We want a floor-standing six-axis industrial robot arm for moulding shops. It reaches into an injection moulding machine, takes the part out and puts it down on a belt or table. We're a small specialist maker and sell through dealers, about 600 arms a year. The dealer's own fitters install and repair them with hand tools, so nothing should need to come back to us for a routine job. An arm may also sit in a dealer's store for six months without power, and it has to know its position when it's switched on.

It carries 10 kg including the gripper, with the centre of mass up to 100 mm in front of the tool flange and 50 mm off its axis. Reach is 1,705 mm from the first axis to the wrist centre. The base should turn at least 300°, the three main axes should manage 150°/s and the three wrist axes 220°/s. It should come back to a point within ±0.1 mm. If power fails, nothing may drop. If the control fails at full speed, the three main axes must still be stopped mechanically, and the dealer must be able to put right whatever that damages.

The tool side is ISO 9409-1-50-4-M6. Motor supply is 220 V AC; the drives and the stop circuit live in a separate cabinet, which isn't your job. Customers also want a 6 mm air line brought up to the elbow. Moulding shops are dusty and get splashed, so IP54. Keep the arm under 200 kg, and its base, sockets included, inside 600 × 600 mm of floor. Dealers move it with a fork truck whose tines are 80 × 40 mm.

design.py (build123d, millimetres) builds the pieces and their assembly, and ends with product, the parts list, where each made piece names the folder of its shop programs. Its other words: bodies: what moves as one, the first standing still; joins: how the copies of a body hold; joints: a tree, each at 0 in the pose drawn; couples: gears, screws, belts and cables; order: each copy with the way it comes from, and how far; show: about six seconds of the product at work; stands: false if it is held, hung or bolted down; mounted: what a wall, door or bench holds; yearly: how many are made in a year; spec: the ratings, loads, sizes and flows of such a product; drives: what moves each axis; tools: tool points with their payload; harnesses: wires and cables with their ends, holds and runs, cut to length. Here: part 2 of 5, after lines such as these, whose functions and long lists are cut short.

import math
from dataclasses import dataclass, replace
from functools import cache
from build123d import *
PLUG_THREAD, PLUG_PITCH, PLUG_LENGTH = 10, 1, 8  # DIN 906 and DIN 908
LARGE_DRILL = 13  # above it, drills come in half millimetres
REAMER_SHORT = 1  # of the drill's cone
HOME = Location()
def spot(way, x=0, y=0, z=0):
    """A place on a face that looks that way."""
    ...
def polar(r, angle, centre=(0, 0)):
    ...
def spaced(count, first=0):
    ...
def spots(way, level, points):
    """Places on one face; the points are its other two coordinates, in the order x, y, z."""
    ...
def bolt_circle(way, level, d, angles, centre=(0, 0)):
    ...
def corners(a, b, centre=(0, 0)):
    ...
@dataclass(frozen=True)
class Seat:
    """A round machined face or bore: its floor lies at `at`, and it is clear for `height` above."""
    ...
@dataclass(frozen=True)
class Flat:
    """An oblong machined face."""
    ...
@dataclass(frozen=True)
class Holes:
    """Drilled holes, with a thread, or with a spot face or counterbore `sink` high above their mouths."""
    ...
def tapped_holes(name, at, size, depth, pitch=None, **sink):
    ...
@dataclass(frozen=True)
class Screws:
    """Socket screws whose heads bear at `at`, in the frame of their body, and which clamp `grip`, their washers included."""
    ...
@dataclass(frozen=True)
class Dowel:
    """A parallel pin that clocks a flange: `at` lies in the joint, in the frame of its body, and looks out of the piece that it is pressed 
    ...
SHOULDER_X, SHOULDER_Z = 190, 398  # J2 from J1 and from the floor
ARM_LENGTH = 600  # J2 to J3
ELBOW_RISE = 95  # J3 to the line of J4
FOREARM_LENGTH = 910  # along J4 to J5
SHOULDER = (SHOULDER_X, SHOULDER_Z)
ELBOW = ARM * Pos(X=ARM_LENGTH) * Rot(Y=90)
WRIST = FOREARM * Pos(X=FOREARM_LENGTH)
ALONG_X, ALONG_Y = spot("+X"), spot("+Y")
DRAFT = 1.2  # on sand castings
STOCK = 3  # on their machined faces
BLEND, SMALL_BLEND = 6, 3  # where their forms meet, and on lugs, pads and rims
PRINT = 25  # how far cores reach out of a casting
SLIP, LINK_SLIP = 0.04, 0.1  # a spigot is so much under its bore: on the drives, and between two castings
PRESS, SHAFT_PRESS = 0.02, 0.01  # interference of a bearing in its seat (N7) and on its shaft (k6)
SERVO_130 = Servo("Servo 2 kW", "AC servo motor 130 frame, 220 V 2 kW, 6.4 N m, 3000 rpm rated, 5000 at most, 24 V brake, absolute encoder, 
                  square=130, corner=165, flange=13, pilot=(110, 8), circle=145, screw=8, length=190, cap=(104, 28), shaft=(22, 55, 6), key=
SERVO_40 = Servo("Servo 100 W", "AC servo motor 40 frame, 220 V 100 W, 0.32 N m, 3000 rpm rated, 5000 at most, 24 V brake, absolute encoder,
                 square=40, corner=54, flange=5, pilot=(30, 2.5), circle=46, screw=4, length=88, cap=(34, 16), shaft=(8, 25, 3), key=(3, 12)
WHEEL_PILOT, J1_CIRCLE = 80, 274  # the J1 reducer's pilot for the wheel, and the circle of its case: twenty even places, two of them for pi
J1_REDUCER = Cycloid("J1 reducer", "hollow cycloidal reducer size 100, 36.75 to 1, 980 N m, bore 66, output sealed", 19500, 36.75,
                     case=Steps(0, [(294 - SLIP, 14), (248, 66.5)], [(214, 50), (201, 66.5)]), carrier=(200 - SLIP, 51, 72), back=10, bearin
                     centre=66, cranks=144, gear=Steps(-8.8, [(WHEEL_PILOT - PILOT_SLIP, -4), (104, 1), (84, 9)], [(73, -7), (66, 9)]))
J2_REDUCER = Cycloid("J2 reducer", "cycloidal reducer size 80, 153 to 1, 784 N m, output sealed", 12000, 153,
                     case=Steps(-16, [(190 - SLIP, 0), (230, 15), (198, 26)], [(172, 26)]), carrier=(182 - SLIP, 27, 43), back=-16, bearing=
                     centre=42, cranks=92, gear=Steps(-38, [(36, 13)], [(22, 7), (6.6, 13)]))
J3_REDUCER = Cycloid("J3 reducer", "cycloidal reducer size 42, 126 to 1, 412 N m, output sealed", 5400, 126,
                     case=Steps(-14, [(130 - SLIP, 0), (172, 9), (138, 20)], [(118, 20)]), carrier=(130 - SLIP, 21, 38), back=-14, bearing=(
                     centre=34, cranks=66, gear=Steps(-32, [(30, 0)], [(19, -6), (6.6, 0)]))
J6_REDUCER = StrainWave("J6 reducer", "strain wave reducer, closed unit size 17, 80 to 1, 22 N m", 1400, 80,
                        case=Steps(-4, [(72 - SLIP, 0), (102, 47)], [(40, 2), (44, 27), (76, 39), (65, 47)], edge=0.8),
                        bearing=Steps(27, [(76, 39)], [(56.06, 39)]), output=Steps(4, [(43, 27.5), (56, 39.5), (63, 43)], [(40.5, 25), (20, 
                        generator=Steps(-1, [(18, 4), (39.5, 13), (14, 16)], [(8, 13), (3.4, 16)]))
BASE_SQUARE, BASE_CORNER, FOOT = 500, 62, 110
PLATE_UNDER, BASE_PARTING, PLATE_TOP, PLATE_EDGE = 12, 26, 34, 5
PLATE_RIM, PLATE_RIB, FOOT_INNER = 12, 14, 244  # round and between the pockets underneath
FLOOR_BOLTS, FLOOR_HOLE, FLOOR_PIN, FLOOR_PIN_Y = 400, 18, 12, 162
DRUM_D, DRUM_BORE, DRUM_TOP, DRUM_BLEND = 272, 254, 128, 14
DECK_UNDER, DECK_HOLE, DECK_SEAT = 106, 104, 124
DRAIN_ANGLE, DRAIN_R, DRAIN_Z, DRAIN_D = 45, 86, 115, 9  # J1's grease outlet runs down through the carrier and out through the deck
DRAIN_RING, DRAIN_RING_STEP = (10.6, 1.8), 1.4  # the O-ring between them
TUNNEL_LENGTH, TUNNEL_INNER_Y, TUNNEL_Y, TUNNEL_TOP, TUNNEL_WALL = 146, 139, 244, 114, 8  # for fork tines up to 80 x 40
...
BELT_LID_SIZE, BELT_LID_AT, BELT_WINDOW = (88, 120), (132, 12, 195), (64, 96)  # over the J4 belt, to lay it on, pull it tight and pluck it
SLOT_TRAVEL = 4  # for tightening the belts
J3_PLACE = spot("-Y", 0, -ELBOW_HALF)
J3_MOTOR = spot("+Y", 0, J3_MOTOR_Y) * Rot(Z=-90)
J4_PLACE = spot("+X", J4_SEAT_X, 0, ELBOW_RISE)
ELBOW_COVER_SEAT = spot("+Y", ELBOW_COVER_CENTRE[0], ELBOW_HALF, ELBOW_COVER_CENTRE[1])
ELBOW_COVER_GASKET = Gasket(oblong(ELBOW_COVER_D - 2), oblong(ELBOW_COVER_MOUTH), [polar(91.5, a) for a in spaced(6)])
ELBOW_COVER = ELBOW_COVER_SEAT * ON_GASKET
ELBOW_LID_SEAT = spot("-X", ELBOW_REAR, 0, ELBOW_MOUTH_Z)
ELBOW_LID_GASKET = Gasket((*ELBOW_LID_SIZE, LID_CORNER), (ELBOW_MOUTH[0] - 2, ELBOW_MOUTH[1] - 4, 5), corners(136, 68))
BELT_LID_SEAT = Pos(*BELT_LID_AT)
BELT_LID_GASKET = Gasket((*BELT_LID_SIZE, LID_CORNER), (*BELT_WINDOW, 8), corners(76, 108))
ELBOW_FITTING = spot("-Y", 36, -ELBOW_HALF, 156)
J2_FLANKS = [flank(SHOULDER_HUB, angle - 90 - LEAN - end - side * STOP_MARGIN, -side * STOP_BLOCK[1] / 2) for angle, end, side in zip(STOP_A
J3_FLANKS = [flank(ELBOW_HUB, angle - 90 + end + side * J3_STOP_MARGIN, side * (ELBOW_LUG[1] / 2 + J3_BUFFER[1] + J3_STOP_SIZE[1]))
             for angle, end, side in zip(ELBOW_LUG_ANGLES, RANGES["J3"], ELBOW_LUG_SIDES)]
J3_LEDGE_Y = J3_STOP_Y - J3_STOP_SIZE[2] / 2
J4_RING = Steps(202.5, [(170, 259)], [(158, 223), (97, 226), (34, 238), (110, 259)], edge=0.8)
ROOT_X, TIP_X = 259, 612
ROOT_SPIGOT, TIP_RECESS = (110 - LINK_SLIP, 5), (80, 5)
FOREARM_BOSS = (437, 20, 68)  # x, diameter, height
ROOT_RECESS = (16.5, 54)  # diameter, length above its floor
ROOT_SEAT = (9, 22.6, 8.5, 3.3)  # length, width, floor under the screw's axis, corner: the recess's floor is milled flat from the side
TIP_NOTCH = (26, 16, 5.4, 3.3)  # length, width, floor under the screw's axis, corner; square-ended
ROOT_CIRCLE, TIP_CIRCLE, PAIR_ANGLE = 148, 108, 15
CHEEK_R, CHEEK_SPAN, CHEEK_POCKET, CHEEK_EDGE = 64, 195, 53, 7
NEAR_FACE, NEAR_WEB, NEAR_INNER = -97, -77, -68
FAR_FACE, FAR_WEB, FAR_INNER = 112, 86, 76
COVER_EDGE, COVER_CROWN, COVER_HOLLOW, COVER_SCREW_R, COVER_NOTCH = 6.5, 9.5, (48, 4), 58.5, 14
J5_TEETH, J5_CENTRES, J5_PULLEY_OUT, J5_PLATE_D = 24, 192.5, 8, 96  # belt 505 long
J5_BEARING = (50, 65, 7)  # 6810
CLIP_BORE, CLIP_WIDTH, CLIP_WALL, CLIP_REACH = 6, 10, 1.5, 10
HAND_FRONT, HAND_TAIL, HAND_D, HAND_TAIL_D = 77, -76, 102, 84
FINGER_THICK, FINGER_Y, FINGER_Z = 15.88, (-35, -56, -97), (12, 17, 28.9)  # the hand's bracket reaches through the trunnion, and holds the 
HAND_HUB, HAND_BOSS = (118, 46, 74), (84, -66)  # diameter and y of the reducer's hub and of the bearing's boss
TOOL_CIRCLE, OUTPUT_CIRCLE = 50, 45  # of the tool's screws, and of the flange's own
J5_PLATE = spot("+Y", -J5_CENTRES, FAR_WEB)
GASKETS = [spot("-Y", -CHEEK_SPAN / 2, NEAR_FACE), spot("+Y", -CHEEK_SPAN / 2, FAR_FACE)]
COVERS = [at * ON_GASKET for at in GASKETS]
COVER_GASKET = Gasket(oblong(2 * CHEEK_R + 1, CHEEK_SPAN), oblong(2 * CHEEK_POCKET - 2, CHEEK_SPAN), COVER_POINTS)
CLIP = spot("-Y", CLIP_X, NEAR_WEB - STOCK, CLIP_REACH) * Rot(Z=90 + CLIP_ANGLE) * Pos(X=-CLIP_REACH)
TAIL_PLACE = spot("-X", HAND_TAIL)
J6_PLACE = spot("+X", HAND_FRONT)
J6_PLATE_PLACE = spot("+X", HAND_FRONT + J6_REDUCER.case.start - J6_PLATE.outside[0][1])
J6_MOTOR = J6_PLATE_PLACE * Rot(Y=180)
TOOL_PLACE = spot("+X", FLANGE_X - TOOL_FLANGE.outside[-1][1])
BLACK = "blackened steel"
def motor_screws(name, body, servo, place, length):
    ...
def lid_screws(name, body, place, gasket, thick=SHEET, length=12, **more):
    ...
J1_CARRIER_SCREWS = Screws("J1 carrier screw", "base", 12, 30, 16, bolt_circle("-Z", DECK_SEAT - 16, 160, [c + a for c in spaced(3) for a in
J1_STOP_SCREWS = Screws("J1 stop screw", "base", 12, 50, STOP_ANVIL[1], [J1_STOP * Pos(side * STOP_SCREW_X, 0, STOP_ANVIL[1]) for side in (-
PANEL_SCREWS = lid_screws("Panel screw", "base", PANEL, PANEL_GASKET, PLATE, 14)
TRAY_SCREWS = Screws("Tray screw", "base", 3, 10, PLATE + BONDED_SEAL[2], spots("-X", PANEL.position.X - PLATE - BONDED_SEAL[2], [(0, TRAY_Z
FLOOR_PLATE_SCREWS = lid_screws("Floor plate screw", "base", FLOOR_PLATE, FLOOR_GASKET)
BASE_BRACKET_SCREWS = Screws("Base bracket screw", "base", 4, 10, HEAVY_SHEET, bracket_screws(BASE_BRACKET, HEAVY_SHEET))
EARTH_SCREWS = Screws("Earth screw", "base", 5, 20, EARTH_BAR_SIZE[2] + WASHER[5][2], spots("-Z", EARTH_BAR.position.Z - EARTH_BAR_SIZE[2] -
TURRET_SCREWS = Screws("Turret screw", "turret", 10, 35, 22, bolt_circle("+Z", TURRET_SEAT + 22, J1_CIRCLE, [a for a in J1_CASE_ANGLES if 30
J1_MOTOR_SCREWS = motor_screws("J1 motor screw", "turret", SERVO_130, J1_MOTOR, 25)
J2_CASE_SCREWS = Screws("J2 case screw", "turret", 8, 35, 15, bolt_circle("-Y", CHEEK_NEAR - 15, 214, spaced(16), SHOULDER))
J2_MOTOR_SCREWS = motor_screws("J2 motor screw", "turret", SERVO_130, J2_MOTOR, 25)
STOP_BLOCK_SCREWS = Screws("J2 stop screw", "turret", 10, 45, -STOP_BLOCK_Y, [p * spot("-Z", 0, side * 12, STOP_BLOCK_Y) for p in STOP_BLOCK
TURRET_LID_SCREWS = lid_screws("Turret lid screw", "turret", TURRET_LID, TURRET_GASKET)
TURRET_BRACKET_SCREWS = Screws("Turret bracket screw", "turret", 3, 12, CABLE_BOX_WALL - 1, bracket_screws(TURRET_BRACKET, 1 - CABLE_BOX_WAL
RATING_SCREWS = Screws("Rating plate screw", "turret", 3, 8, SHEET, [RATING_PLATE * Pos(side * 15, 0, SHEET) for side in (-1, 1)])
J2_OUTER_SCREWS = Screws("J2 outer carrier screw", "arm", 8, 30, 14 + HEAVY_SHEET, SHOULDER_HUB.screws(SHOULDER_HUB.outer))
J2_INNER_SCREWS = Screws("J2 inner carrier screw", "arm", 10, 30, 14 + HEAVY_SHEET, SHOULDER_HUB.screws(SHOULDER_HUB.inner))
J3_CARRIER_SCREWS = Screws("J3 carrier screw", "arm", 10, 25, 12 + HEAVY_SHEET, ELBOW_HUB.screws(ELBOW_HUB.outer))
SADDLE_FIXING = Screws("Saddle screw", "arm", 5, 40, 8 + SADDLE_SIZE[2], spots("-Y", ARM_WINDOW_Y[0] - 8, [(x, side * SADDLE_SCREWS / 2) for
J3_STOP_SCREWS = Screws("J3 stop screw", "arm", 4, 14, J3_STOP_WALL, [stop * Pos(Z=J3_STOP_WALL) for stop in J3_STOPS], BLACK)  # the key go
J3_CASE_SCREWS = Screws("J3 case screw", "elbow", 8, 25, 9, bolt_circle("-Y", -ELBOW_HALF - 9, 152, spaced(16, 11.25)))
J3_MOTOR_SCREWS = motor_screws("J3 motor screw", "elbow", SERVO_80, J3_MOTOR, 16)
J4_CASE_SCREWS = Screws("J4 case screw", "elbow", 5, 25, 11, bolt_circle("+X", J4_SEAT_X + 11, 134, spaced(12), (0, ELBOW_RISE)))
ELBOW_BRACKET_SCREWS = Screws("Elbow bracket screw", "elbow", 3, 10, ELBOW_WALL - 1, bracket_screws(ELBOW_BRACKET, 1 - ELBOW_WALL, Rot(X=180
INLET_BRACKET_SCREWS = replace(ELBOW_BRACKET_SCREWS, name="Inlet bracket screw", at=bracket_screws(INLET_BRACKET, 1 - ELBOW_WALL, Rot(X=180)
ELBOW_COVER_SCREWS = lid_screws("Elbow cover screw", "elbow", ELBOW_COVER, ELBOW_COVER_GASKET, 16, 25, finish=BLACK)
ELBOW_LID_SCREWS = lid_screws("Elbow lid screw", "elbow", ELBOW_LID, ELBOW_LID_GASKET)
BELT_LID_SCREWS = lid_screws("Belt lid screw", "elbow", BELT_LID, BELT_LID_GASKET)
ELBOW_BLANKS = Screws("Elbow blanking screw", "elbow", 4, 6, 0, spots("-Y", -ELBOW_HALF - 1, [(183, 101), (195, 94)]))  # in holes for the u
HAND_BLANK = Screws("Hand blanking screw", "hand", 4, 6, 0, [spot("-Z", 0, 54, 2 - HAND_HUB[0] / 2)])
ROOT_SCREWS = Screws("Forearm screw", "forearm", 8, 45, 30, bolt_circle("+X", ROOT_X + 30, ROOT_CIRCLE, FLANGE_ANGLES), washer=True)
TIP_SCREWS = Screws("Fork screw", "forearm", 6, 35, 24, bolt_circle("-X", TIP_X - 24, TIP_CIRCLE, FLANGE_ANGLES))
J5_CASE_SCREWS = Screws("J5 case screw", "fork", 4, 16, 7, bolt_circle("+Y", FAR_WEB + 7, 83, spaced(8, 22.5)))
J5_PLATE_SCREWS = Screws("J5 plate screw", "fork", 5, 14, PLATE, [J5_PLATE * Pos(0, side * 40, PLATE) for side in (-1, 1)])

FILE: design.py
TRUNNION_SCREWS = Screws("Trunnion screw", "fork", 4, 12, 4, bolt_circle("-Y", NEAR_WEB - 4, 72, spaced(4, 45)))
CLIP_SCREW = Screws("Clip screw", "fork", 4, 10, 2 * CLIP_WALL, [CLIP * Pos(CLIP_REACH, 0, 2 * CLIP_WALL)])
COVER_SCREWS = [lid_screws(f"{side} cover screw", "fork", cover, COVER_GASKET, 3) for side, cover in zip(("Near", "Far"), COVERS)]
J5_OUTPUT_SCREWS = Screws("J5 output screw", "hand", 5, 20, 10, bolt_circle("-Y", 40, 38, spaced(6)), washer=True)
TAIL_SCREWS = Screws("Tail cap screw", "hand", 3, 10, 3.5, [TAIL_PLACE * p for p in bolt_circle("+Z", 3.5, 75, spaced(4, 45))], BLACK)
HAND_BRACKET_SCREWS = Screws("Hand bracket screw", "hand", 3, 20, 40 - FINGER_Z[2], spots("+Z", 40, [(0, -41), (0, -50)]))
J6_MOTOR_SCREWS = motor_screws("J6 motor screw", "hand", SERVO_40, J6_MOTOR, 12)
J6_PLATE_SCREWS = Screws("J6 plate screw", "hand", 3, 14, 8, [J6_PLATE_PLACE * p for p in bolt_circle("-Z", 0, 61, spaced(4, 45))])
J6_GENERATOR_SCREW = Screws("J6 generator screw", "J6 rotor", SERVO_40.shaft[2], 8, 3, [J6_PLACE * Pos(Z=J6_REDUCER.generator.outside[-1][1])])
J6_CASE_SCREWS = Screws("J6 case screw", "hand", 4, 50, 42, bolt_circle("+X", HAND_FRONT + 42, 89, spaced(8, 22.5)), BLACK)
TOOL_SCREWS = Screws("Tool flange screw", "flange", 4, 12, 5.5, [TOOL_PLACE * p for p in bolt_circle("+Z", 5.5, OUTPUT_CIRCLE, spaced(8, 22.5))])
SEALED_SCREWS = (TRAY_SCREWS, TURRET_BRACKET_SCREWS, ELBOW_BRACKET_SCREWS, HAND_BRACKET_SCREWS, INLET_BRACKET_SCREWS)
J1_DOWEL = Dowel("J1 dowel", "turret", "J1 reducer case", 8, 20, spot("+Z", J1_CIRCLE / 2, 0, TURRET_SEAT))
J2_DOWEL = Dowel("J2 dowel", "arm", "J2 reducer carrier", 8, 20, spot("-Y", SHOULDER_HUB.outer[0], SHOULDER_HUB.seat))
J3_DOWEL = Dowel("J3 dowel", "arm", "J3 reducer carrier", 8, 20, spot("-Y", ARM_LENGTH - ELBOW_HUB.outer[0], ELBOW_HUB.seat))
ROOT_DOWEL = Dowel("Forearm dowel", "forearm", "J4 ring", 6, 16, spot("+X", ROOT_X, 0, 72))
TIP_DOWEL = Dowel("Fork dowel", "forearm", "Fork", 6, 16, spot("-X", TIP_X, 0, 51))
J5_DOWEL = Dowel("J5 dowel", "hand", "Hand", 4, 10, *bolt_circle("+Y", 50, 38, [30]))
J6_DOWEL = Dowel("J6 dowel", "flange", "J6 reducer flexspline", 4, 10, TOOL_PLACE * spot("+Z", -OUTPUT_CIRCLE / 2))
DOWELS = [J1_DOWEL, J2_DOWEL, J3_DOWEL, ROOT_DOWEL, TIP_DOWEL, J5_DOWEL, J6_DOWEL]
GASKET_SPACERS = [(copy, body, at) for copy, body, gasket, seat in (
    ("Panel gasket-1", "base", PANEL_GASKET, PANEL_SEAT), ("Floor gasket-1", "base", FLOOR_GASKET, FLOOR_PLATE_SEAT), ("Turret gasket-1", "turret", TURRET_GASKET, TURRET_LID_SEAT),
    ("Elbow cover gasket-1", "elbow", ELBOW_COVER_GASKET, ELBOW * ELBOW_COVER_SEAT), ("Elbow lid gasket-1", "elbow", ELBOW_LID_GASKET, ELBOW * ELBOW_LID_SEAT),
    ("Belt lid gasket-1", "elbow", BELT_LID_GASKET, ELBOW * BELT_LID_SEAT),
    ("Cover gasket-1", "forearm", COVER_GASKET, WRIST * GASKETS[0]), ("Cover gasket-2", "forearm", COVER_GASKET, WRIST * GASKETS[1])) for at in gasket.spacers(seat)]

# ---------------------------------------------------------------- what is machined on the castings


def o_ring_seat(at, bore, cord):
    """A step at the mouth of a bore: the ring on the pilot is squeezed by a fifth."""
    return Seat("O-ring step", at * Pos(Z=-round(1.25 * cord, 1)), round(bore + 1.6 * cord, 1), round(1.25 * cord, 1), lead=0.5)


def bore(name, mouth, d, depth, lead=0.5):
    return Seat(name, mouth * Pos(Z=-depth), d, depth, lead)


O_RINGS = {"J1 motor": (J1_MOTOR, 110, 3.55), "J2 motor": (J2_MOTOR, 110, 3.55), "J2 case": (J2_PLACE, 190, 3.55), "J3 motor": (J3_MOTOR, 70, 2.65), "J3 case": (J3_PLACE, 130, 2.65)}
# J1 is filled through the turret's rim, from either side: the grease goes down past wheel, discs and main bearings, and out at the drain plug in the base.
# J2 and J3 are filled through the arm's hubs, and let out on the motor's side of their reducers.
# The wrist's reducers come greased for life. Plugs DIN 908 M10 x 1: body, places, depth of the hole
GREASE_PLUGS = {"J1": ("turret", [spot("-Y", -22, 3 - TURRET_D / 2, 207), spot("+Y", 22, TURRET_D / 2 - 3, 207)], 70),
                "inlets": ("arm", [spot("-Y", h.x, h.floor - SPOKE_HEIGHT + 2) for h in HUBS], 27),
                "J2 outlet": ("turret", [spot("+Y", SHOULDER_X, J2_MOTOR_Y - 1, SHOULDER_Z + 73.5)], 26),
                "J3 outlet": ("elbow", [spot("-X", -117, J3_DRAIN_Y)], 66)}


def grease_holes(name):
    _, places, depth = GREASE_PLUGS[name]
    return replace(tapped_holes("Grease plug", places, PLUG_THREAD, 10, PLUG_PITCH, sink_d=15, sink=6), depth=depth)


def zero_hole(at, depth, d=ZERO_PIN):
    return Holes("Zero pin", [at], d, depth, reamed=True)


# Mastering, with the arm upright and the wrist straight: at J1 and J2 one pin passes both holes, at J3 to J5 a gauge with two pins drops in,
# and at J6 a gauge on the tool's dowel hole reaches back to the hand
ZERO_HOLES = {
    "Base": [zero_hole(Pos(*J1_ZERO_AT, TUNNEL_TOP), TUNNEL_WALL + 3)],
    "Turret": [zero_hole(spot("-Z", *J1_ZERO_AT, TURRET_UNDER), J1_ZERO_EAR[1] + 1), zero_hole(*bolt_circle("-Y", CHEEK_NEAR + 1, 2 * J2_ZERO_R, [ZERO_LUG_ANGLE], SHOULDER), 1 - CHEEK_NEAR)],
    "Lower arm": [zero_hole(*bolt_circle("+Y", ARM_LUG_Y, 2 * J2_ZERO_R, [ZERO_LUG_ANGLE - 90]), 14),
                  zero_hole(spot("-Y", ARM_LENGTH, J3_ZERO_Y - GAUGE_SPAN) * Rot(Z=ELBOW_LUG_ANGLES[1] - 90) * spot("+X", ELBOW_HUB.d / 2), 10, GAUGE_PIN)],
    "Elbow housing": [replace(zero_hole(spot("-Y", 0, J3_ZERO_Y) * Rot(Z=ELBOW_LUG_ANGLES[1]) * spot("+X", ELBOW_BELLY), 10, GAUGE_PIN), point=118),
                      zero_hole(Pos(J4_SEAT_X - 6, 0, ELBOW_RISE + J4_BOSS_D / 2), 9, GAUGE_PIN)],
    "J4 ring": [zero_hole(ALONG_X.inverse() * Pos(J4_SEAT_X - 6 + GAUGE_SPAN, 0, J4_RING.outside[0][0] / 2), 9, GAUGE_PIN)],
    "Fork": [zero_hole(Pos(0, FAR_WEB + 8, CHEEK_R), 7, GAUGE_PIN)],
    "Hand": [zero_hole(Pos(0, FAR_WEB + 8 - GAUGE_SPAN, HAND_HUB[0] / 2), 9, GAUGE_PIN), zero_hole(spot("+Y", HAND_FRONT - 7, HAND_D / 2), 9, GAUGE_PIN)],
}

BASE_FEET = [Flat("foot", p, FOOT + 30, FOOT + 30, STOCK + 1) for p in spots("-Z", 0, corners(BASE_SQUARE - FOOT, BASE_SQUARE - FOOT))]
BASE_TOP = Seat("top of the drum", Pos(Z=DRUM_TOP), DRUM_D + 8, STOCK + 1)
BASE_SEAT = bore("seat of the J1 carrier", Pos(Z=DRUM_TOP), 200, DRUM_TOP - DECK_SEAT)
BASE_STOP_FACE = Flat("pocket of the stop", J1_STOP, STOP_SIZE[0] + 2 * POCKET_CORNER, STOP_SIZE[1] + STOP_PLAY, DRUM_TOP - STOP_FLOOR + 1, POCKET_CORNER)
BASE_PANEL_FACE = Flat("face of the connector plate", PANEL_SEAT, BOX_WIDTH + 20, PANEL_SIZE[1] + 30, STOCK + 3)
BASE_UNDER_SEAT = Seat("seat of the floor plate", FLOOR_PLATE_SEAT, FLOOR_PLATE_D + 2, STOCK)
DRAIN_RING_SEAT = bore("O-ring step", DRAIN_PORT, round(DRAIN_RING[0] + 2 * DRAIN_RING[1], 1), DRAIN_RING_STEP, lead=0)
DRAIN_HOLES = [replace(tapped_holes("Drain plug", [DRAIN_PLUG * Pos(Z=1)], PLUG_THREAD, 12, PLUG_PITCH), depth=DRUM_D / 2 - DRAIN_R + 7, point=118),
               Holes("Drain port", [DRAIN_PORT], DRAIN_D - 1, DECK_SEAT - DRAIN_Z)]
# The J1 carrier's ports: in at its rear plate, and out on the far side, from under the discs and the lower main bearing
J1_PORTS = [bore("inlet", J1_PLACE.inverse() * Pos(*polar(-DRAIN_R, DRAIN_ANGLE + 45), TURRET_SEAT - J1_REDUCER.back), DRAIN_D, J1_REDUCER.bearing[2], lead=0),
            Seat("outlet", J1_PLACE.inverse() * DRAIN_PORT, DRAIN_D - 1, 33), Seat("gallery", J1_PLACE.inverse() * DRAIN_PORT * Pos(6, 0, 17), 12, 4.5)]
FLOOR_HOLES = Holes("Floor bolt", spots("+Z", PLATE_TOP - 2, corners(FLOOR_BOLTS, FLOOR_BOLTS)), FLOOR_HOLE, PLATE_TOP + STOCK, sink_d=34, sink=3)
FLOOR_PINS = Holes("Floor pin", spots("+Z", PLATE_TOP, [(FLOOR_BOLTS / 2, FLOOR_PIN_Y), (-FLOOR_BOLTS / 2, -FLOOR_PIN_Y)]), FLOOR_PIN, PLATE_TOP + STOCK + 1, reamed=True)

TURRET_UNDERSIDE = Flat("underside", spot("-Z", 15, 10, TURRET_UNDER), TURRET_D + 50, TURRET_D + 40, 2 * STOCK + 1)
TURRET_SKIRT = bore("seat of the J1 case", spot("-Z", z=TURRET_UNDER), 294, TURRET_SEAT - TURRET_UNDER, lead=1)
TURRET_WHEEL_ROOM = bore("room of the wheel", J1_PLACE, WHEEL_ROOM, SEAL_Z - TURRET_SEAT, lead=0)
TURRET_SEAL_BORE = bore("bore of the seal", spot("-Z", z=SEAL_Z), *J1_SEAL[1:])
J1_MOTOR_FACE = Flat("face of the J1 motor", Pos(-J1_CENTRES - 4, 0, J1_MOTOR_Z), 142, 142, 2 * STOCK)
J1_MOTOR_BORE = bore("pilot of the J1 motor", J1_MOTOR, 110, 10, lead=0.3)
TURRET_LID_FACE = Flat("face of the lid", TURRET_LID_SEAT, TURRET_LID_SIZE[0] + 6, TURRET_LID_SIZE[1] + 6, 2 * STOCK)
CHEEK_FACE = Seat("face of the J2 case", J2_PLACE, CHEEK_D + 4, STOCK + 1)
CHEEK_BORE = bore("pilot of the J2 case", J2_PLACE, 190, 17, lead=0.3)
CHEEK_GEAR_ROOM = bore("room of the planets", J2_PLACE, 154, 26, lead=0)

J2_MOTOR_FACE = Seat("face of the J2 motor", J2_MOTOR, 170, STOCK + 1)
J2_MOTOR_BORE = bore("pilot of the J2 motor", J2_MOTOR, 110, 23, lead=0.3)
TURRET_FITTING_HOLE = tapped_holes("Conduit fitting", [TURRET_FITTING], FITTING_THREAD, 15, FITTING_PITCH)
DOG_HOLES = [Holes("Stop dog", [DOG_PLACE], DOG_SHANK[0], DOG_SHANK[1] + 2, reamed=True), tapped_holes("Dog screw", [DOG_SCREW * Pos(Z=1)], DOG_SCREW_SIZE[0], 13, sink_d=8, sink=3)]
STOP_POCKETS = [Flat("pocket of a stop", radius * Pos(STOP_BLOCK_R + 2, side * 11, -STOP_BLOCK_Y), STOP_BLOCK[0] + 17, STOP_BLOCK[1] + 22, STOP_BLOCK_Y - CHEEK_NEAR + STOCK + 1, POCKET_CORNER)
                for radius, side in zip(STOP_RADII, (1, -1))]

HUB_FACES = [Seat("face round the carrier", spot("+Y", h.x, h.seat + 4), h.skirt[-1][0] - 4, STOCK + 1) for h in HUBS]
HUB_SEATS = [Seat("seat of the carrier", spot("+Y", h.x, h.seat), r.carrier[0] + SLIP, 4, lead=0.8) for h, r in zip(HUBS, (J2_REDUCER, J3_REDUCER))]
HUB_RINGS, HUB_RING_STEP = ((95, 2.65), (70, 2.65)), 2.1  # O-rings on the carriers' faces, inside the screws
HUB_RING_SEATS = [bore("O-ring step", seat.at, round(d + 2 * cord + 0.2, 1), HUB_RING_STEP, lead=0) for seat, (d, cord) in zip(HUB_SEATS, HUB_RINGS)]
PAD_FACES = [Flat("accessory pad", spot("-Y", x, ARM_PAD_Y), ARM_PAD_HOLES[0] + 30, ARM_PAD_HOLES[1] + 30, STOCK) for x in ARM_PAD_X]
PAD_HOLES = tapped_holes("Accessory pad", [p for x in ARM_PAD_X for p in spots("-Y", ARM_PAD_Y, corners(*ARM_PAD_HOLES, (x, 0)))], 5, 7)
J3_STOP_SEATS = [Flat("seat of a J3 stop", Pos(Y=J3_LEDGE_Y) * face * Pos(J3_STOP_R, 0, 7) * Rot(X=turn), J3_STOP_SIZE[0] - 2, 14, J3_LUG_Y - J3_LEDGE_Y + 1, POCKET_CORNER)
                 for face, turn in zip(J3_FLANKS, (-90, 90))]
J3_LUG_HOLES = J3_STOP_SCREWS.tapped()

J3_FACE = Seat("face of the J3 case", J3_PLACE, 178, STOCK + 1)
J3_BORE = bore("pilot of the J3 case", J3_PLACE, 130, 15, lead=0.3)
J3_GEAR_ROOM = bore("room of the planets", J3_PLACE, 108, 24, lead=0)
J3_MOTOR_FACE = Seat("face of the J3 motor", J3_MOTOR, 110, STOCK + 1)
J3_MOTOR_BORE = bore("pilot of the J3 motor", J3_MOTOR, 70, 18, lead=0.3)
ELBOW_LUG_CUTS = [spot("-Y", y=-ELBOW_HALF) * Rot(Z=angle) * Pos(ELBOW_LUG_R, -side * ELBOW_LUG_ROOM / 2) for angle, side in zip(ELBOW_LUG_ANGLES, ELBOW_LUG_SIDES)]
ELBOW_COVER_FACE = Seat("face of the cover", ELBOW_COVER_SEAT, ELBOW_COVER_D + 8, 2 * STOCK)
J4_FACE = Seat("face of the J4 case", J4_PLACE, J4_BOSS_D + 8, 2 * STOCK)
J4_BORE = bore("pilot of the J4 case", J4_PLACE, 115, 36)
ELBOW_LID_FACE = Flat("face of the lid", ELBOW_LID_SEAT * Pos(Y=-10), 2 * ELBOW_HALF + 24, ELBOW_LID_SIZE[1] + 21, 2 * STOCK)
BELT_LID_FACE = Flat("face of the belt lid", BELT_LID_SEAT, BELT_LID_SIZE[0] + 16, BELT_LID_SIZE[1] + 16, STOCK + 2)
ELBOW_FITTING_HOLE = tapped_holes("Conduit fitting", [ELBOW_FITTING], FITTING_THREAD, 13, FITTING_PITCH)

FORK_FACES = [Flat("face of the cover", c, CHEEK_SPAN + 2 * CHEEK_R + 10, 2 * CHEEK_R + 10, 2 * STOCK) for c in GASKETS]
J5_FACE = Seat("face of the J5 case", spot("+Y", 0, FAR_WEB), 98, STOCK + 1)
J5_BORE = bore("pilot of the J5 case", J5_FACE.at, 70, 12)
J5_PLATE_FACE = Seat("face of the motor plate", J5_PLATE, J5_PLATE_D + SLOT_TRAVEL + 1, STOCK + 1)
TRUNNION_FACE = Seat("face of the trunnion", spot("-Y", 0, NEAR_WEB), 88, STOCK + 1)
TRUNNION_BORE = bore("bore of the trunnion", TRUNNION_FACE.at, 56, 11)

HAND_FRONT_FACE = Seat("face of the J6 case", J6_PLACE, HAND_D + 8, 2 * STOCK)
HAND_FRONT_BORE = bore("pilot of the J6 case", J6_PLACE, 72, 18)
HAND_TAIL_FACE = Seat("face of the cap", TAIL_PLACE, HAND_TAIL_D + 8, 2 * STOCK)
HAND_TAIL_BORE = bore("pilot of the cap", TAIL_PLACE, 68, 3, lead=0)
HAND_HUB_FACE = Seat("rim of the hub", spot("+Y", 0, HAND_HUB[2]), HAND_HUB[0] + 8, 2 * STOCK)
HAND_HUB_ROOM = bore("room of the J5 case", HAND_HUB_FACE.at, 74, 19, lead=0)
HAND_HUB_SEAT = bore("seat of the J5 output", HAND_HUB_ROOM.at, 52, 5)
HAND_BOSS_FACE = Seat("rim of the boss", spot("-Y", 0, HAND_BOSS[1]), HAND_BOSS[0] + 8, 2 * STOCK)
HAND_BEARING_BORE = bore("seat of the bearing", HAND_BOSS_FACE.at, J5_BEARING[1] - PRESS, J5_BEARING[2])
HAND_SCREW_FACE = Seat("face under the output screws", spot("-Y", 0, 41), 49, 20)

TOOL_RECESS = bore("recess for the tool", Pos(Z=10), 31.5, 6)
TOOL_HOLES = tapped_holes("Tool", bolt_circle("+Z", 10, TOOL_CIRCLE, spaced(4, 45)), 6, 12)
TOOL_DOWEL = Holes("Tool dowel", bolt_circle("+Z", 10, TOOL_CIRCLE, [0]), 6, 12, reamed=True)


def screw_notches(x, circle, length, width, floor, corner, height):
    """Notches in a round flange, milled in pairs."""
    return [Flat("screw notch", Rot(X=a) * Pos(x, y, z - floor), length, width, height, corner) for a in spaced(4, 45) for z, y in (polar(circle / 2, side * PAIR_ANGLE) for side in (-1, 1))]


ROOT_RECESSES = Holes("Screw recess", [p * Pos(Z=ROOT_RECESS[1]) for p in ROOT_SCREWS.seats()], ROOT_RECESS[0], ROOT_RECESS[1] - 5, point=118)
ROOT_SEATS = screw_notches(ROOT_SCREWS.seats()[0].position.X + ROOT_SEAT[0] / 2, ROOT_CIRCLE, *ROOT_SEAT, 22)
TIP_NOTCHES = screw_notches(TIP_X - TIP_SCREWS.grip - TIP_NOTCH[0] / 2, TIP_CIRCLE, *TIP_NOTCH, 15)
FORK_SPIGOT = (TIP_RECESS[0] - LINK_SLIP, TIP_RECESS[1] - 1)
BASE_HOLES = [J1_CARRIER_SCREWS.clear(sink=3), J1_STOP_SCREWS.tapped(depth=22), PANEL_SCREWS.tapped(), FLOOR_PLATE_SCREWS.tapped(), BASE_BRACKET_SCREWS.tapped(),
              EARTH_SCREWS.tapped(sink=3, sink_d=20), *DRAIN_HOLES, *ZERO_HOLES["Base"]]
TURRET_HOLES = [TURRET_SCREWS.clear(sink=10), J1_MOTOR_SCREWS.tapped(), *DOG_HOLES, J2_CASE_SCREWS.tapped(), J2_MOTOR_SCREWS.tapped(), STOP_BLOCK_SCREWS.clear(sink=CHEEK_FAR + 1),
                TURRET_LID_SCREWS.tapped(depth=16), TURRET_BRACKET_SCREWS.under_seals().clear(sink=3, sink_d=8), RATING_SCREWS.tapped(), TURRET_FITTING_HOLE, grease_holes("J1"),
                grease_holes("J2 outlet"), *ZERO_HOLES["Turret"]]
ARM_HOLES = [J2_OUTER_SCREWS.clear(), J2_INNER_SCREWS.clear(), J3_CARRIER_SCREWS.clear(), SADDLE_FIXING.clear(sink=14), PAD_HOLES, *ZERO_HOLES["Lower arm"], grease_holes("inlets")]
ELBOW_HOLES = [J3_CASE_SCREWS.tapped(depth=22), J3_MOTOR_SCREWS.tapped(), J4_CASE_SCREWS.tapped(), ELBOW_BRACKET_SCREWS.under_seals().clear(sink=3, sink_d=8), ELBOW_COVER_SCREWS.tapped(depth=11),
               ELBOW_LID_SCREWS.tapped(depth=14), ELBOW_FITTING_HOLE, grease_holes("J3 outlet"), BELT_LID_SCREWS.tapped(depth=12), ELBOW_BLANKS.tapped(sink=4, sink_d=8),
               INLET_BRACKET_SCREWS.under_seals().clear(sink=3, sink_d=8), *ZERO_HOLES["Elbow housing"]]
FOREARM_HOLES = [ROOT_RECESSES, ROOT_SCREWS.clear(), TIP_SCREWS.clear(behind=True), tapped_holes("Hose clip", [Pos(FOREARM_BOSS[0], 0, FOREARM_BOSS[2])], 6, 9), ROOT_DOWEL.mate(), TIP_DOWEL.mate()]
FORK_HOLES = [TIP_SCREWS.tapped(Pos(X=FOREARM_LENGTH)), TIP_DOWEL.hole(Pos(X=FOREARM_LENGTH)), J5_CASE_SCREWS.tapped(depth=12), J5_PLATE_SCREWS.tapped(depth=13), TRUNNION_SCREWS.tapped(depth=11),
              CLIP_SCREW.tapped(depth=14), *ZERO_HOLES["Fork"], *[screws.tapped() for screws in COVER_SCREWS]]
HAND_HOLES = [J5_OUTPUT_SCREWS.clear(behind=True), TAIL_SCREWS.tapped(), J6_CASE_SCREWS.tapped(), HAND_BLANK.tapped(sink=3, sink_d=8), HAND_BRACKET_SCREWS.under_seals().clear(sink=4, sink_d=8),
              J5_DOWEL.hole(), *ZERO_HOLES["Hand"]]
WRIST_COVER_HOLES = COVER_SCREWS[0].clear(COVERS[0], sink=COVER_EDGE, sink_d=COVER_NOTCH)
ELBOW_COVER_HOLES = ELBOW_COVER_SCREWS.clear(ELBOW_COVER, sink=10, sink_d=8)

# ---------------------------------------------------------------- features, made inside a BuildPart

CUT = Mode.SUBTRACT
STANDING = (Align.CENTER, Align.CENTER, Align.MIN)
SIDE = Plane.XZ  # the side view; its normal points to -y


def barrel(d, z0, z1, at=HOME, mode=Mode.ADD):
    with Locations(at * Pos(Z=min(z0, z1))):
        Cylinder(d / 2, abs(z1 - z0), align=STANDING, mode=mode)


def turned(points, at=HOME, mode=Mode.ADD, blends=()):
    """Revolves (diameter, z) points about the z of `at`; blends are (point, radius)."""
    with BuildSketch(Plane(at * Rot(X=90))) as section:
        Polygon(*[(d / 2, z) for d, z in points], align=None)
        for (d, z), radius in blends:
            fillet(section.vertices().sort_by_distance((d / 2, z, 0))[0], radius)
    revolve(section.sketch, Axis(at), mode=mode)


def slab(at, size, z0, z1, corner, mode=Mode.ADD, taper=0):
    """A rounded rectangle about `at`, extruded from z0 to z1."""
    with BuildSketch(Plane(at).offset(z0)) as plan:
        RectangleRounded(*size, corner)
    extrude(plan.sketch, z1 - z0, taper=taper, mode=mode)


def drafted(sketch, ahead, behind, mode=Mode.ADD):
    """Extrudes a sketch on the parting both ways, with draft."""
    with BuildPart() as prism:
        extrude(sketch, ahead, taper=DRAFT)
        extrude(sketch, -behind, taper=DRAFT)
    add(prism.part, mode=mode)


def between(plane, u, v, corner=0):
    """A rectangle on a plane, from u[0] to u[1] and from v[0] to v[1]."""
    with BuildSketch(plane) as outline:
        Polygon((u[0], v[0]), (u[1], v[0]), (u[1], v[1]), (u[0], v[1]), align=None)
        if corner:
            fillet(outline.vertices(), corner)
    return outline.sketch


def hexagon(across, z0, z1, mode=Mode.ADD):
    with BuildSketch(Plane.XY.offset(z0)) as flats:
        RegularPolygon(across / 2, 6, major_radius=False)
    extrude(flats.sketch, z1 - z0, mode=mode)


def machine(*features):
    """Cuts seats, flats and holes."""
    for f in features:
        if isinstance(f, Flat):
            slab(f.at, (f.length, f.width), 0, f.height, f.corner, CUT)
        elif isinstance(f, Seat):
            mouth = [(f.d, f.height - f.lead), (f.d + 2 * f.lead, f.height)] if f.lead else [(f.d, f.height)]
            turned([(0, 0), (f.d, 0), *mouth, (0, f.height)], f.at, CUT)
        else:
            top = [(0, f.sink), (f.sink_d, f.sink), (f.sink_d, 0)] if f.sink else [(0, 0)]
            d, depth = (f.thread, f.thread_depth) if f.thread else (f.d, f.depth - REAMER_SHORT)
            core = f.drilled() if f.d > LARGE_DRILL else f.d
            upper = [(d, 0), (d, -depth), (core, -depth)] if core < d else [(d, 0)]
            with BuildPart(mode=Mode.PRIVATE) as drill:
                turned([*top, *upper, (core, -f.depth), (0, -f.depth - f.tip())])
            with Locations(*f.at):
                add(drill.part, mode=CUT)


def blend_in(part, radius):
    """Blends the seam that the last feature has made."""
    fillet(part.edges(Select.NEW), radius)


def rims(part, axis, *ends):
    """The edges at the ends of a part along an axis: 0 the low end, -1 the high one."""
    return [edge for end in ends for edge in part.faces().sort_by(axis)[end].outer_wire().edges()]


# ---------------------------------------------------------------- base


@cache
def base_drum():
    lean = 2 * (DRUM_TOP - PLATE_TOP) * math.tan(math.radians(DRAFT))
    foot = (DRUM_D + lean, PLATE_TOP)
    skirt = foot[0] + 2 * DRUM_BLEND + 2
    with BuildPart() as drum:
        turned([(0, BASE_PARTING), (skirt, BASE_PARTING), (skirt, PLATE_TOP), foot, (DRUM_D, DRUM_TOP + STOCK), (0, DRUM_TOP + STOCK)], blends=[(foot, DRUM_BLEND)])
    return drum.part


@cache
def base_tunnels():
    inside = TUNNEL_Y - TUNNEL_WALL - 1
    with BuildPart() as tunnels:
        extrude(between(Plane.YZ, (TUNNEL_INNER_Y, inside), (PLATE_TOP, TUNNEL_TOP - TUNNEL_WALL), 4), TUNNEL_LENGTH / 2 + 4, both=True)
        mirror(about=Plane.XZ)
    return tunnels.part


@cache
def base_skin():
    parting = Plane.XY.offset(BASE_PARTING)
    half = BASE_SQUARE / 2
    with BuildPart() as plate:
        drafted(between(parting, (-half, half), (-half, half), BASE_CORNER), PLATE_TOP - BASE_PARTING, BASE_PARTING + STOCK)
        fillet(rims(plate, Axis.Z, -1), PLATE_EDGE)
        for plane in (Plane.XZ, Plane.YZ):  # reliefs that leave four feet
            with BuildSketch(plane):
                Polygon((FOOT - half - 2, -STOCK), (half - FOOT + 2, -STOCK), (half - FOOT - 6, PLATE_UNDER), (FOOT - half + 6, PLATE_UNDER), align=None)
            extrude(amount=BASE_SQUARE, both=True, mode=CUT)
        slab(Rot(Z=45), (2 * FOOT_INNER, 2 * FOOT_INNER), -STOCK, PLATE_UNDER, 4, CUT, taper=10)
        with BuildSketch(Plane.XY.offset(PLATE_UNDER)) as pockets:
            Rectangle(BASE_SQUARE, BASE_SQUARE)
            with Locations(*corners(BASE_SQUARE, BASE_SQUARE)):
                Rectangle(2 * FOOT + 16, 2 * FOOT + 16, mode=CUT)
            Rectangle(2 * FOOT_INNER - 10, 2 * FOOT_INNER - 10, rotation=45)
            Rectangle(BASE_SQUARE - 2 * PLATE_RIM, BASE_SQUARE - 2 * PLATE_RIM, mode=Mode.INTERSECT)
            Circle(FLOOR_PLATE_D / 2 + 4, mode=CUT)
            for angle in (45, -45):
                Rectangle(2 * BASE_SQUARE, PLATE_RIB, rotation=angle, mode=CUT)
            with Locations((-half, 0)):
                Rectangle(half, BOX_WIDTH - 10, mode=CUT)
            fillet(pockets.vertices(), 4)
        extrude(amount=BASE_PARTING - PLATE_UNDER - 0.5, taper=3, mode=CUT)
    with BuildPart() as box:
        drafted(between(parting, (BOX_X - STOCK - 2, 0), (-BOX_WIDTH / 2 - 1, BOX_WIDTH / 2 + 1)), BOX_TOP + 2 - BASE_PARTING, BASE_PARTING - PLATE_UNDER)
        fillet(box.edges().filter_by(Axis.X).group_by(Axis.Z)[-1], 4)
    with BuildPart() as gusset:
        with BuildSketch(Plane.XZ):
            with BuildLine():
                sweep_line = SagittaArc((DRUM_D / 2 - 4, GUSSET_TOP), (GUSSET_REACH, PLATE_TOP - 1), -14)
                Polyline(sweep_line @ 1, (DRUM_D / 2 - 4, PLATE_TOP - 1), sweep_line @ 0)
            make_face()
        extrude(amount=GUSSET_THICK, both=True)
        extrude(between(parting, (0, half), (-GUSSET_THICK / 2 - 1, GUSSET_THICK / 2 + 1)), DRUM_TOP, taper=DRAFT, mode=Mode.INTERSECT)
        fillet(gusset.edges().sort_by(SortBy.LENGTH)[-2:], SMALL_BLEND)
    with BuildPart() as skin:
        slab(HOME, (TUNNEL_LENGTH + 2, 2 * TUNNEL_Y + 1), BASE_PARTING, TUNNEL_TOP, 6, taper=DRAFT)
        fillet(rims(skin, Axis.Z, -1), 3.5)
        add(base_tunnels(), mode=CUT)
        for part in (plate.part, base_drum(), box.part):
            add(part)
        with PolarLocations(0, 4, start_angle=45):
            add(gusset.part)
    return skin.part


@cache
def base_room():
    with BuildPart() as room:
        roof = (DRUM_BORE, DECK_UNDER)
        turned([(0, -PRINT), (DRUM_BORE, -PRINT), roof, (DECK_HOLE, DECK_UNDER), (DECK_HOLE - 2, DRUM_TOP + PRINT), (0, DRUM_TOP + PRINT)], blends=[(roof, 8)])
        slab(HOME, (TUNNEL_LENGTH - 2 * TUNNEL_WALL - 2, 2 * (TUNNEL_INNER_Y - TUNNEL_WALL)), PLATE_TOP + 2, DECK_UNDER - 9, 6)
        slab(PANEL_SEAT, BOX_MOUTH, -SOCKET_IN - 4, PRINT, 4)
        slab(PANEL_SEAT * Pos(Y=3), (BOX_MOUTH[0] + 18, BOX_MOUTH[1] - 2), BOX_X + DRUM_BORE / 2 - 24, -SOCKET_IN, 6)
        extrude(between(Plane.XY.offset(STOP_SPINE[1]), (BOX_X + 24, 8 - DRUM_BORE / 2), (-STOP_SPINE[0] / 2, STOP_SPINE[0] / 2), 6), DRUM_TOP - STOP_SPINE[1], mode=CUT)
        for at in EARTH_POINTS:
            barrel(*EARTH_BOSS, DRUM_TOP, Pos(*at), CUT)
    return room.part


def make_base():
    with BuildPart() as base:
        add(base_skin())
        add(base_room(), mode=CUT)
        machine(*BASE_FEET, BASE_UNDER_SEAT, BASE_TOP, BASE_SEAT, BASE_STOP_FACE, BASE_PANEL_FACE, DRAIN_RING_SEAT, FLOOR_HOLES, FLOOR_PINS, *BASE_HOLES)
    return base.part


# ---------------------------------------------------------------- turret


def cheek_outline(inset=0):
    """The cheek and its neck, seen from the side."""
    r = CHEEK_D / 2 + 1 - inset
    low = DOME_TOP + 4 if inset else TURRET_UNDER - STOCK - 2
    nose = [(NOSE_X - inset / 2, low)] if inset else [(NOSE_X, low), (NOSE_X, NOSE_Z)]
    rear = CABLE_BOX_X[1] - 14 + 1.5 * inset
    with BuildSketch(SIDE) as outline:
        with BuildLine():
            top = ThreePointArc(polar(r, NECK_ANGLE, SHOULDER), polar(r, 90, SHOULDER), (rear, SHOULDER_Z - math.sqrt(r**2 - (SHOULDER_X - rear) ** 2)))
            Polyline(top @ 1, (rear, low), *nose, top @ 0)
        make_face()
        if inset:
            fillet(outline.vertices().group_by(Axis.Y)[0], 12)
        else:
            fillet(outline.vertices().sort_by_distance((NOSE_X, NOSE_Z, 0))[0], 2 * BLEND)
    return outline.sketch

@cache
def turret_skin():
    r, pad = TURRET_D / 2, SERVO_130.square / 2 + 1
    with BuildPart() as box:
        drafted(between(SIDE, (CABLE_BOX_X[0] - 1, CABLE_BOX_X[1]), (TURRET_SEAT, CABLE_BOX_TOP + STOCK), 10), -CABLE_BOX_Y[0], CABLE_BOX_Y[1])
        fillet(rims(box, Axis.Y, 0, -1), 5)
    with BuildPart() as cheek:
        drafted(cheek_outline(), STOCK - CHEEK_NEAR, CHEEK_FAR)
        fillet(rims(cheek, Axis.Y, -1), 5)
    with BuildPart() as dome:
        turned([(0, TURRET_SEAT), (DOME_D + 50, TURRET_SEAT), (DOME_D - 6, DOME_TOP + 4), (0, DOME_TOP + 4)])
        drafted(between(SIDE, (-r, r), (TURRET_UNDER, DOME_TOP)), r, r, Mode.INTERSECT)
    with BuildPart() as pedestal:
        waist, shelf = (PEDESTAL_D, J1_MOTOR_Z - PEDESTAL_PAD - 16), (SERVO_130.corner + 2, J1_MOTOR_Z - PEDESTAL_PAD)
        turned([(0, TURRET_SEAT), (PEDESTAL_D - 4, TURRET_SEAT), waist, shelf, (shelf[0], J1_MOTOR_Z + 10), (0, J1_MOTOR_Z + 10)], Pos(X=-J1_CENTRES), blends=[(waist, 12)])
        drafted(between(SIDE, (-J1_CENTRES - pad - 1, -J1_CENTRES + pad + 8), (TURRET_UNDER, J1_MOTOR_Z + STOCK + 1)), pad, pad, Mode.INTERSECT)
    with BuildPart() as lobe:
        with BuildSketch(Plane.XY.offset(TURRET_UNDER - 10)) as plan:
            Polygon(*NOSE_LOBE, (NOSE_X - 1, -20), (NOSE_LOBE[0][0], -20), align=None)
            for corner, radius in zip(NOSE_LOBE[1:], NOSE_BLENDS):
                fillet(plan.vertices().sort_by_distance((*corner, 0))[0], radius)
        extrude(amount=TURRET_TOP - TURRET_UNDER + 10)
        fillet(rims(lobe, Axis.Z, -1), 7)
    with BuildPart() as rib:
        extrude(between(SIDE, (NECK_RIB_X - NECK_RIB_THICK / 2 - 1, NECK_RIB_X + NECK_RIB_THICK / 2 + 1), (TURRET_SEAT, NECK_RIB_TOP), 5), -NECK_RIB_Y, taper=DRAFT)
        fillet(rims(rib, Axis.Y, 0), SMALL_BLEND)
    with BuildPart() as skin:
        rim = (TURRET_D, TURRET_TOP + 1)
        turned([(0, TURRET_UNDER - 10), (TURRET_D, TURRET_UNDER - 10), rim, (0, rim[1])], blends=[(rim, 8)])
        add(lobe.part)
        drafted(between(SIDE, (-r - 10, NOSE_X + 10), (TURRET_UNDER - 2 * STOCK, TURRET_TOP)), r + 1, r + 1, Mode.INTERSECT)
        for part in (dome.part, box.part, cheek.part, pedestal.part, rib.part):
            add(part)
        axis = spot("-Y", SHOULDER_X, 0, SHOULDER_Z)
        for radius, side in zip(STOP_RADII, (1, -1)):  # ears and shoulders of the stop blocks
            slab(radius * Pos(X=STOP_BLOCK_R - 7), STOP_EAR, 0, STOCK - STOP_BLOCK_Y, 4, taper=DRAFT)
            with BuildSketch(Plane(radius)) as shoulder:
                Polygon(*[(along, side * across) for along, across in STOP_SHOULDER][::side], align=None)
                fillet(shoulder.vertices(), 3)
            extrude(amount=-CHEEK_NEAR - 1, taper=DRAFT)
        slab(spot("+Y", J1_ZERO_AT[0], 0, TURRET_UNDER - 2.5 + J1_ZERO_EAR[1] / 2), J1_ZERO_EAR, J1_ZERO_AT[1] - 24, J1_ZERO_AT[1] + 11, 3, taper=DRAFT)
        slab(spot("+Y", NECK_POCKET_AT[0], CHEEK_NEAR - STOCK, NECK_POCKET_AT[1]), NECK_POCKET[:2], 0, NECK_POCKET[2], 3, CUT, taper=3)
        slab(axis * Rot(Z=ZERO_LUG_ANGLE) * Pos(X=CHEEK_D / 2), (2 * ZERO_LUG[0], ZERO_LUG[1]), 0, -CHEEK_NEAR - 1, 4, taper=DRAFT)
        extrude(Pos(Y=CHEEK_FAR) * cheek_outline(CHEEK_WALL), CHEEK_FAR, taper=2, mode=CUT)
    return skin.part


@cache
def turret_rooms():
    """The cores: gear room with cable box and pinion shaft; the cheek's two sides."""
    low, skirt = TURRET_UNDER - PRINT, TURRET_SKIRT.d - 2 * STOCK
    wheel, neck = WHEEL_ROOM - 2 * STOCK, J1_SEAL[0] + 8
    with BuildPart() as below:
        turned([(0, low), (skirt, low), (skirt, TURRET_SEAT - STOCK), (wheel, TURRET_SEAT - STOCK), (wheel, SEAL_Z - STOCK), (neck, SEAL_Z - STOCK), (neck, DOME_TOP + 2), (0, DOME_TOP + 2)])
        barrel(PINION_ROOM, TURRET_UNDER, J1_MOTOR_Z + PRINT, Pos(X=-J1_CENTRES))
        barrel(J1_MOTOR_BORE.d - 2 * STOCK, J1_MOTOR_Z - J1_MOTOR_BORE.height + STOCK, J1_MOTOR_Z + PRINT, Pos(X=-J1_CENTRES))
        inside = between(SIDE.offset(-CABLE_BOX_Y[0] - CABLE_BOX_WALL), (CABLE_BOX_X[0] + 8, CABLE_BOX_X[1] - 16), (DOME_TOP - 2, CABLE_BOX_TOP - CABLE_BOX_WALL), 8)
        extrude(inside, CABLE_BOX_Y[0] - CABLE_BOX_Y[1] + 2 * CABLE_BOX_WALL)
        slab(TURRET_LID_SEAT, TURRET_MOUTH, -2 * CABLE_BOX_WALL, PRINT, 10)
    with BuildPart() as cheek:
        extrude(Pos(Y=CHEEK_FAR + PRINT) * cheek_outline(CHEEK_WALL + 3), CHEEK_FAR + PRINT - CHEEK_FLOOR)
        turned([(0, CHEEK_FLOOR - J2_MOTOR_Y), (J2_BOSS + 6, CHEEK_FLOOR - J2_MOTOR_Y), (J2_BOSS, STOCK), (0, STOCK)], J2_MOTOR, CUT)
        barrel(J2_MOTOR_BORE.d - 2 * STOCK, -60, PRINT, J2_PLACE)
        for seat in (CHEEK_BORE, CHEEK_GEAR_ROOM):
            barrel(seat.d - 2 * STOCK, STOCK, seat.height + PRINT, seat.at)
    return below.part, cheek.part


def make_turret():
    with BuildPart() as turret:
        add(turret_skin())
        add(list(turret_rooms()), mode=CUT)
        machine(TURRET_UNDERSIDE, TURRET_SKIRT, TURRET_WHEEL_ROOM, TURRET_SEAL_BORE, J1_MOTOR_FACE, J1_MOTOR_BORE, TURRET_LID_FACE)
        machine(CHEEK_FACE, CHEEK_BORE, CHEEK_GEAR_ROOM, J2_MOTOR_FACE, J2_MOTOR_BORE, *STOP_POCKETS, J1_DOWEL.slot())
        machine(*[o_ring_seat(*O_RINGS[name]) for name in ("J1 motor", "J2 motor", "J2 case")], *TURRET_HOLES)
    return turret.part


# ---------------------------------------------------------------- lower arm


def arm_outline(y, inset=0):
    """Two hubs joined by hollow flanks, seen from the side."""
    r1, r2 = SHOULDER_HUB.d / 2, ELBOW_HUB.d / 2
    x = (ARM_LENGTH**2 + (ARM_FLANK + r1) ** 2 - (ARM_FLANK + r2) ** 2) / (2 * ARM_LENGTH)
    a1, a2 = math.degrees(math.acos(x / (ARM_FLANK + r1))), math.degrees(math.acos((x - ARM_LENGTH) / (ARM_FLANK + r2)))
    r1, r2, elbow = r1 - inset, r2 - inset, (ARM_LENGTH, 0)
    with BuildSketch(SIDE.offset(-y)) as outline:
        with BuildLine():
            ThreePointArc(polar(r1, a1), (-r1, 0), polar(r1, -a1))
            RadiusArc(polar(r1, -a1), polar(r2, -a2, elbow), ARM_FLANK + inset)
            ThreePointArc(polar(r2, -a2, elbow), polar(r2, 0, elbow), polar(r2, a2, elbow))
            RadiusArc(polar(r2, a2, elbow), polar(r1, a1), ARM_FLANK + inset)
        make_face()
    return outline.sketch


def arch(inset=0, mode=CUT):
    """Cuts away what lies outside the arm's arched face."""
    with BuildSketch() as outside:
        with BuildLine():
            crown = ThreePointArc(*[(x, y + inset) for x, y in ARM_ARCH])
            Polyline(crown @ 1, crown @ 1 - (0, 100), crown @ 0 - (0, 100), crown @ 0)
        make_face()
    extrude(outside.sketch, SHOULDER_HUB.d, both=True, mode=mode)


def stop_lug(flanks, radii, y, proud):
    """A lug on the arm's inner face, between two flanks; at its foot it stands `proud` of them, for its draft."""
    points = [(face * Pos(r, 0, proud)).position for face, r in zip((flanks[0], *flanks, flanks[1]), (*radii, *radii[::-1]))]
    with BuildSketch(SIDE.offset(4 - ARM_INNER)) as plan:
        Polygon(*[(p.X, p.Z) for p in points], align=None)
        fillet(plan.vertices(), 3)
    extrude(plan.sketch, ARM_INNER - 4 - y, taper=DRAFT)


@cache
def arm_skin():
    with BuildPart() as skin:
        drafted(arm_outline(ARM_PARTING), ARM_PARTING - ARM_PAD_Y, ARM_INNER - ARM_PARTING)
        arch()
        fillet(rims(skin, Axis.Y, 0, -1), ARM_EDGE)
        for hub in HUBS:
            axis, end = spot("+Y", hub.x), hub.skirt[0][1]
            lean = 2 * (end - ARM_PARTING) * math.tan(math.radians(HUB_DRAFT))
            face, floor = hub.skirt[-1][1], hub.seat - HUB_RELIEF
            turned([(0, ARM_PARTING), (hub.d - 1, ARM_PARTING), (hub.d - 1 - lean, end), *hub.skirt, (0, face)], axis)
            turned([(0, face), (hub.relief, face), (hub.relief - 8, floor), (0, floor)], axis, CUT)
        stop_lug(J2_FLANKS, ARM_LUG, ARM_LUG_Y, 0.4)
        stop_lug(J3_FLANKS[::-1], J3_LUG, J3_LUG_Y, 2)
        stop_lug(J3_FLANKS[::-1], (J3_LUG[0] - J3_LEDGE, J3_LUG[1] + 2), J3_LEDGE_Y + 2, J3_LEDGE)
        for x in ARM_PAD_X:
            with BuildSketch(Plane(spot("-Y", x, ARM_PAD_Y + 14))) as pad:
                Rectangle(ARM_PAD_HOLES[0] + 2, ARM_PAD_HOLES[1] + 6)
                with Locations(*corners(*ARM_PAD_HOLES)):
                    Circle(ARM_PAD_BOSS / 2)
                fillet([v for v in pad.vertices() if abs(v.X) < ARM_PAD_HOLES[0] / 2 + 2 and abs(v.Y) < ARM_PAD_HOLES[1] / 2 + 4], 4)
            extrude(amount=16, taper=3)
            blend_in(skin, SMALL_BLEND - 0.5)
    return skin.part


@cache
def arm_room():
    """One core: the hollow, its two windows, and the spoked recesses that carry it."""
    with BuildPart() as room:
        extrude(arm_outline(ARM_INNER - ARM_WALL, ARM_WALL + 1), ARM_INNER - ARM_PAD_Y)
        arch(ARM_WALL)
        fillet(rims(room, Axis.Y, 0, -1), ARM_EDGE - ARM_WALL + 2)
        with BuildSketch(SIDE) as reach:
            add(between(Plane.XY, ARM_HOLLOW_X, (-ARM_LENGTH, ARM_LENGTH)))
            for hub, saddle in zip(HUBS, SADDLE_X):
                with Locations((hub.x, 0)):
                    Circle(hub.recess / 2 + RECESS_WALL, mode=CUT)
                    Rectangle(2 * (abs(saddle - hub.x) + 16), ARM_WINDOW + 2 * (ARM_WALL + 1), mode=CUT)
            fillet(reach.vertices(), BLEND)
        extrude(reach.sketch, ARM_LENGTH, mode=Mode.INTERSECT)
        x, width = J3_LUG_BACKING
        extrude(between(SIDE, (x, ARM_LENGTH), (-width / 2, width / 2), 12), 1 - ELBOW_HUB.floor, mode=CUT)
        for hub, x0, x1 in ((SHOULDER_HUB, SHOULDER_HUB.recess / 2 - 16, ARM_LENGTH / 3), (ELBOW_HUB, 2 * ARM_LENGTH / 3, ARM_LENGTH - ELBOW_HUB.recess / 2 + 28)):
            extrude(between(Plane.YZ.offset(x0), (ARM_WINDOW_Y[0], min(ARM_WINDOW_Y[1], hub.floor - 1)), (-ARM_WINDOW / 2, ARM_WINDOW / 2), 3), x1 - x0)
            with BuildPart(mode=Mode.PRIVATE) as recess:
                corner, top = (hub.recess - 6, hub.floor), ARM_PAD_Y - 12
                turned([(0, hub.floor), corner, (hub.recess + 3, top), (0, top)], spot("+Y", hub.x), blends=[(corner, 7)])
                with BuildPart():  # its collar rounds the rim
                    arch(mode=Mode.ADD)
                    barrel(hub.recess + 3 + 2 * SMALL_BLEND, top, hub.floor, spot("+Y", hub.x), Mode.INTERSECT)
                fillet(recess.edges(Select.NEW).sort_by(Axis.Y)[-1], SMALL_BLEND)
                floor = spot("-Y", hub.x, hub.floor)
                turned([(0, 0), (hub.boss + 6, 0), (hub.boss, SPOKE_HEIGHT), (0, SPOKE_HEIGHT)], floor, CUT, [((hub.boss, SPOKE_HEIGHT), 3)])
                for angle in hub.clusters:
                    slab(floor * Rot(Z=angle + 60) * Pos(X=hub.d / 4), (hub.d / 2, SPOKE + 2), 0, SPOKE_HEIGHT - 1, 3, CUT, taper=15)
            add(recess.part)
    return room.part


@cache
def cluster_outline(index, reach):
    """The lens round one cluster of carrier screws."""
    (r, angles), (inner_r, inner_angles) = HUBS[index].outer, HUBS[index].inner
    with BuildSketch() as lens:
        with BuildLine():
            back = ThreePointArc(polar(r, angles[0]), (r, 0), polar(r, angles[-1]))
            Polyline(back @ 1, *[polar(inner_r, a) for a in inner_angles[::-1]], back @ 0)
        make_face()
        offset(amount=reach)
    return lens.sketch


def make_lower_arm():
    with BuildPart() as arm:
        add(arm_skin())
        add(arm_room(), mode=CUT)
        for index, hub in enumerate(HUBS):
            for place in hub.plates():
                extrude(place * cluster_outline(index, CLUSTER_POCKET), hub.pocket - hub.floor + SPOKE_HEIGHT + 1, mode=CUT)
        machine(*HUB_FACES, *HUB_SEATS, *HUB_RING_SEATS, *PAD_FACES, *J3_STOP_SEATS, J2_DOWEL.slot(), J3_DOWEL.slot(), *ARM_HOLES, J3_LUG_HOLES)
    return arm.part


# ---------------------------------------------------------------- elbow housing


def elbow_outline(inset=0):
    r, front, top = ELBOW_BELLY - inset, ELBOW_FRONT - inset, ELBOW_TOP - inset
    rear = ELBOW_REAR + (inset + 3 if inset else -STOCK - 1)
    nape = (rear, ELBOW_NAPE - inset)
    with BuildSketch(SIDE) as outline:
        with BuildLine():
            belly = ThreePointArc(polar(r, BELLY_ANGLES[0]), (0, -r), polar(r, BELLY_ANGLES[1]))
            TangentArc(belly @ 1, nape, tangent=belly % 1)
            chin = (r - front * math.cos(math.radians(BELLY_ANGLES[0]))) / math.sin(math.radians(BELLY_ANGLES[0]))
            Polyline(nape, (rear, top), (front, top), (front, chin), belly @ 0)
        make_face()
        fillet([v for v in outline.vertices() if v.X > front - 1 or v.Y > top - 1], 5 if inset else ELBOW_EDGE + 4)
        fillet(outline.vertices().sort_by_distance((*nape, 0))[0], 2)
    return outline.sketch
